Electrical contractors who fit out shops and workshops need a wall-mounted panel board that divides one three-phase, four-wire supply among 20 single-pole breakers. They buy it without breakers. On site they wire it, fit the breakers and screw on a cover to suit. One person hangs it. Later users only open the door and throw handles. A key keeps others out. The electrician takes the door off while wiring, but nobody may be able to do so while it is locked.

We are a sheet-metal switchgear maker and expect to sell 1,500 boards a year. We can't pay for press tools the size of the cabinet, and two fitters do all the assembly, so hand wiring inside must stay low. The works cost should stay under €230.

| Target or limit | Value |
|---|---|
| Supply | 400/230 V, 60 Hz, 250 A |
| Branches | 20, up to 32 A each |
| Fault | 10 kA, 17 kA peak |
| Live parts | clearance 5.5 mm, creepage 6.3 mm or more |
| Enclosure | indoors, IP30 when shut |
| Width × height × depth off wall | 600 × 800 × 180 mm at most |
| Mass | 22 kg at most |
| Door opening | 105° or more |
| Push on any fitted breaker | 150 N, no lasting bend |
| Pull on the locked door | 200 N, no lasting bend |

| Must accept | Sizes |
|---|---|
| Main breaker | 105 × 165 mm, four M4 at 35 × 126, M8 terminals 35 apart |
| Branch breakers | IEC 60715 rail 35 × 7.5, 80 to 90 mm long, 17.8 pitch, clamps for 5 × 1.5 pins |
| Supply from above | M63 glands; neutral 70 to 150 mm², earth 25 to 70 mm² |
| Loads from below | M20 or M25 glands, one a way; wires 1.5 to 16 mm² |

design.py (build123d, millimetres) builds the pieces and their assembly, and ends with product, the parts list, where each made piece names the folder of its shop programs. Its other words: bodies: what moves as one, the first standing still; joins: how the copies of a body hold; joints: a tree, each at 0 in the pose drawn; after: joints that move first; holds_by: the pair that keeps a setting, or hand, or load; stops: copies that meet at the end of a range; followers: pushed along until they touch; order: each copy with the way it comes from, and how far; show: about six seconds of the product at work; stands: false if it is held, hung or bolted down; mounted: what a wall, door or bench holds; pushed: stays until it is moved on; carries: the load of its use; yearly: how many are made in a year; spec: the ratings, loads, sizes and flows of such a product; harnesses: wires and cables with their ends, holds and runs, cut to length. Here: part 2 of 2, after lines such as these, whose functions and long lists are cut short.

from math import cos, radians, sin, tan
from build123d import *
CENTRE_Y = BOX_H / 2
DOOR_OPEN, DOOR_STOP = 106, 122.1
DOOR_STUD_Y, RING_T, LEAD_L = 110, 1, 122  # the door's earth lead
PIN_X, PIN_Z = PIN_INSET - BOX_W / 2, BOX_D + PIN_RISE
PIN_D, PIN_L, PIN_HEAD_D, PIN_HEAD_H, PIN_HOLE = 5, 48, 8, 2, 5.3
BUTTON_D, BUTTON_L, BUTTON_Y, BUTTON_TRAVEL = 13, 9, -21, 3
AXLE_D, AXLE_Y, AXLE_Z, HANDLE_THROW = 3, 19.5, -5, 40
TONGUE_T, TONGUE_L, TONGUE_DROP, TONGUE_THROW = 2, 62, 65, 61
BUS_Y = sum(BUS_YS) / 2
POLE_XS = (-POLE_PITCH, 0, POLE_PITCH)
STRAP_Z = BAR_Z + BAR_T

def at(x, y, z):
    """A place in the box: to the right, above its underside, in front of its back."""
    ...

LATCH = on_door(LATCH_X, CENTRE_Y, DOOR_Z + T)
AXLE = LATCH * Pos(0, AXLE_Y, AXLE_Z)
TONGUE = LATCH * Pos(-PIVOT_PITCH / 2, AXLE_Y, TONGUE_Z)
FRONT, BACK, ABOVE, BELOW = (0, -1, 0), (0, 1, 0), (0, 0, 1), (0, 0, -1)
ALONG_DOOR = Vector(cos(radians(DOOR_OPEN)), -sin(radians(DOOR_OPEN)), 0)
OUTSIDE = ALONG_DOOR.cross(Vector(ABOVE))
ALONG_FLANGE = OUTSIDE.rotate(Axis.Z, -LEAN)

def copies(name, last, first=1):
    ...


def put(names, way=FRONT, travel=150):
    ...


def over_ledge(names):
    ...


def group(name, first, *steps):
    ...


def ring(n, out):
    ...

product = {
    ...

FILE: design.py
    "joints": [
        {"name": "door", "type": "hinge", "on": "box", "moves": "door", "at": at(PIN_X, CENTRE_Y, PIN_Z).position,
         "axis": ABOVE, "range": [DOOR_OPEN - DOOR_STOP, DOOR_OPEN], "holds_by": "hand"},
        {"name": "handle", "type": "hinge", "on": "door", "moves": "handle", "at": AXLE.position, "axis": ALONG_DOOR,
         "range": [0, HANDLE_THROW], "holds_by": ["Latch handle-1", "Latch case-1"]},  # by the latch's own spring and catch
        {"name": "tongue", "type": "hinge", "on": "door", "moves": "tongue", "at": TONGUE.position, "axis": OUTSIDE,
         "range": [0, TONGUE_THROW]},
        {"name": "button", "type": "slide", "on": "door", "moves": "button", "at": (LATCH * Pos(0, BUTTON_Y)).position,
         "axis": -OUTSIDE, "range": [0, BUTTON_TRAVEL]},
    ],
    "followers": [{"joint": "tongue", "between": ["Latch tongue-1", "Latch handle-1"], "pushed": True}],
    "stops": [
        {"joint": "door", "at": DOOR_OPEN, "between": ["Door-1", "Wrapper-1"]},
        {"joint": "door", "at": DOOR_OPEN - DOOR_STOP, "between": ["Door-1", "Frame leaf-2"]},  # all three leaves
        {"joint": "button", "at": BUTTON_TRAVEL, "between": ["Latch button-1", "Latch case-1"]},
    ],
    "order": [
        # Box, door and chassis pieces are powder coated after their last weld or stud; threads and earth faces are masked
        {"put": ["Wrapper-1"]},
        put(copies("Insulator stud", 2), BACK), put(copies("Weld stud", 6)),
        group("bottom", ["Bottom end-1"], put(["Earth stud-1"], BACK), {"put": copies("Clinch nut", 10), "path": [(0, 0, 5), (0, 150, 0)]}),
        put(["Top end-1"], ABOVE), put(["@bottom"], BELOW), put(["Keeper-1", *copies("Frame leaf", 3)]),
        put(["Gland plate-1"], BELOW), put(copies("Gland plate screw", 10), BELOW), put(copies("Insulator", 8, 7)),
        *[group(f"saddle {n}", [f"Rail saddle-{n}"], put([f"Rail stud-{n}"], BACK)) for n in range(1, 5)],
        *[group(f"bridge {n}", [f"Bus bridge-{n}"], put([f"@saddle {2 * n - 1}"]), put([f"@saddle {2 * n}"]),
                put(copies("Saddle screw", 4 * n, 4 * n - 3), ABOVE)) for n in (1, 2)],
        group("chassis", copies("Upright", 2), put(copies("Bridge stud", 12), BACK),
              put(copies("Main bridge", 2)), put(["@bridge 1"]), put(["@bridge 2"]), put(copies("Bridge nut", 12)),
              put(copies("Insulator", 6)), put(copies("Insulator bolt", 6), BACK),
              put(copies("DIN rail", 2)), put(copies("Rail nut", 4)),
              put(["Busbar L1-1", "Busbar L2-1", "Busbar L3-1"]), put(copies("Bar bolt", 6)),
              put(copies("Outer strap", 7) + copies("Centre strap", 3)), put(copies("Strap screw", 10))),
        group("neutral", ["Neutral bar-1"],
              put(["Terminal strip-1", "Neutral lug-1"]), put([*copies("Strip screw", 3), *copies("Terminal screw", 20)]),
              put(["Lug washer-1"], BACK), put(["Neutral lug bolt-1"], BACK), put(["Lug washer-2"]), put(["Conical washer-1"]),
              put(["Neutral lug nut-1", "Neutral set screw-1"])),
        group("earth", ["Earth bar-1"], put(["Terminal strip-2", "Earth lug-1"]),
              put([*copies("Strip screw", 6, 4), *copies("Terminal screw", 40, 21), "Earth lug bolt-1", "Earth set screw-1"])),
        over_ledge(copies("Back nut", 6)), over_ledge(["@chassis"]), put(["@earth"]), over_ledge(copies("Front nut", 6)),
        put(["@neutral"]), put(copies("Bar bolt", 8, 7)),
        group("stiffener", ["Stiffener-1"], put(["Earth stud-2"], OUTSIDE)),
        group("door", ["Door-1"],
              put(copies("Door leaf", 3), -ALONG_FLANGE), put(["@stiffener"], -OUTSIDE),
              # The latch goes through the door without its tongue, which is then screwed on
              put(["Latch case-1", "Latch handle-1", "Latch button-1", "Latch plate-1"], OUTSIDE),
              put(["Latch clip-1"], -ALONG_DOOR, 40), put(["Latch tongue-1"], -OUTSIDE), put(copies("Latch screw", 2), -OUTSIDE),
              put(["Circuit card-1", "Label-1", "Key-1"], -OUTSIDE), put(["Key tape-1"], -OUTSIDE)),
        put(["@door"], ALONG_FLANGE), {"put": copies("Hinge pin", 3), "path": [(0, 0, PIN_L + 2), -ALONG_FLANGE * 150]},
        put(["Earth nut-1"]), put(["Earth nut-2"], -OUTSIDE),
    ],
    "harnesses": [{  # the door's own earth
        "name": "Door earth lead", "after": "Hinge pin-1",
        "ends": {"box": ring(1, (-1, 0, 0)), "door": ring(2, BELOW)},
        "runs": [["box", LEAD_L, "door"]],
        "wires": [["PE", "box.1", "door.1", "4 mm2 green-yellow flex"]],
    }],
    "show": [
        {"move": {"door": DOOR_OPEN}, "seconds": 2}, {"move": {"handle": HANDLE_THROW}, "seconds": 0.8},
        {"move": {"button": BUTTON_TRAVEL}, "seconds": 0.6}, {"move": {"handle": 0, "button": 0}, "seconds": 0.6},
        {"move": {"door": 0}, "seconds": 2},
    ],
    "carries": [{"on": copies("Main bridge", 2), "newtons": 50}, {"on": copies("DIN rail", 2), "newtons": 40}],  # wired breakers
    "stands": False,
    "mounted": ["Wrapper-1"],
    "spec": {
        "volts": 400, "amps": 250, "hz": 60, "ka": 10, "watts_lost": 20, "cooling": "AN", "ip": 30, "grams": 19900,
        # A fault of 17 kA peak drives two bars apart; the neighbour's equal push the other way is left out
        "loads": [{"on": "Busbar L1-1", "newtons": 350, "way": (-1, 0, 0), "at": at(POLE_XS[0], BUS_Y, STRAP_Z).position}],
        "mates": [["DIN rail-1", "DIN rail"], ["DIN rail-2", "DIN rail"], ["Centre strap-1", "comb"],
                  ["Busbar L2-1", "lug M8"], ["Neutral lug-1", "lug M8"], ["Earth lug-1", "lug M6"]],
    },
}
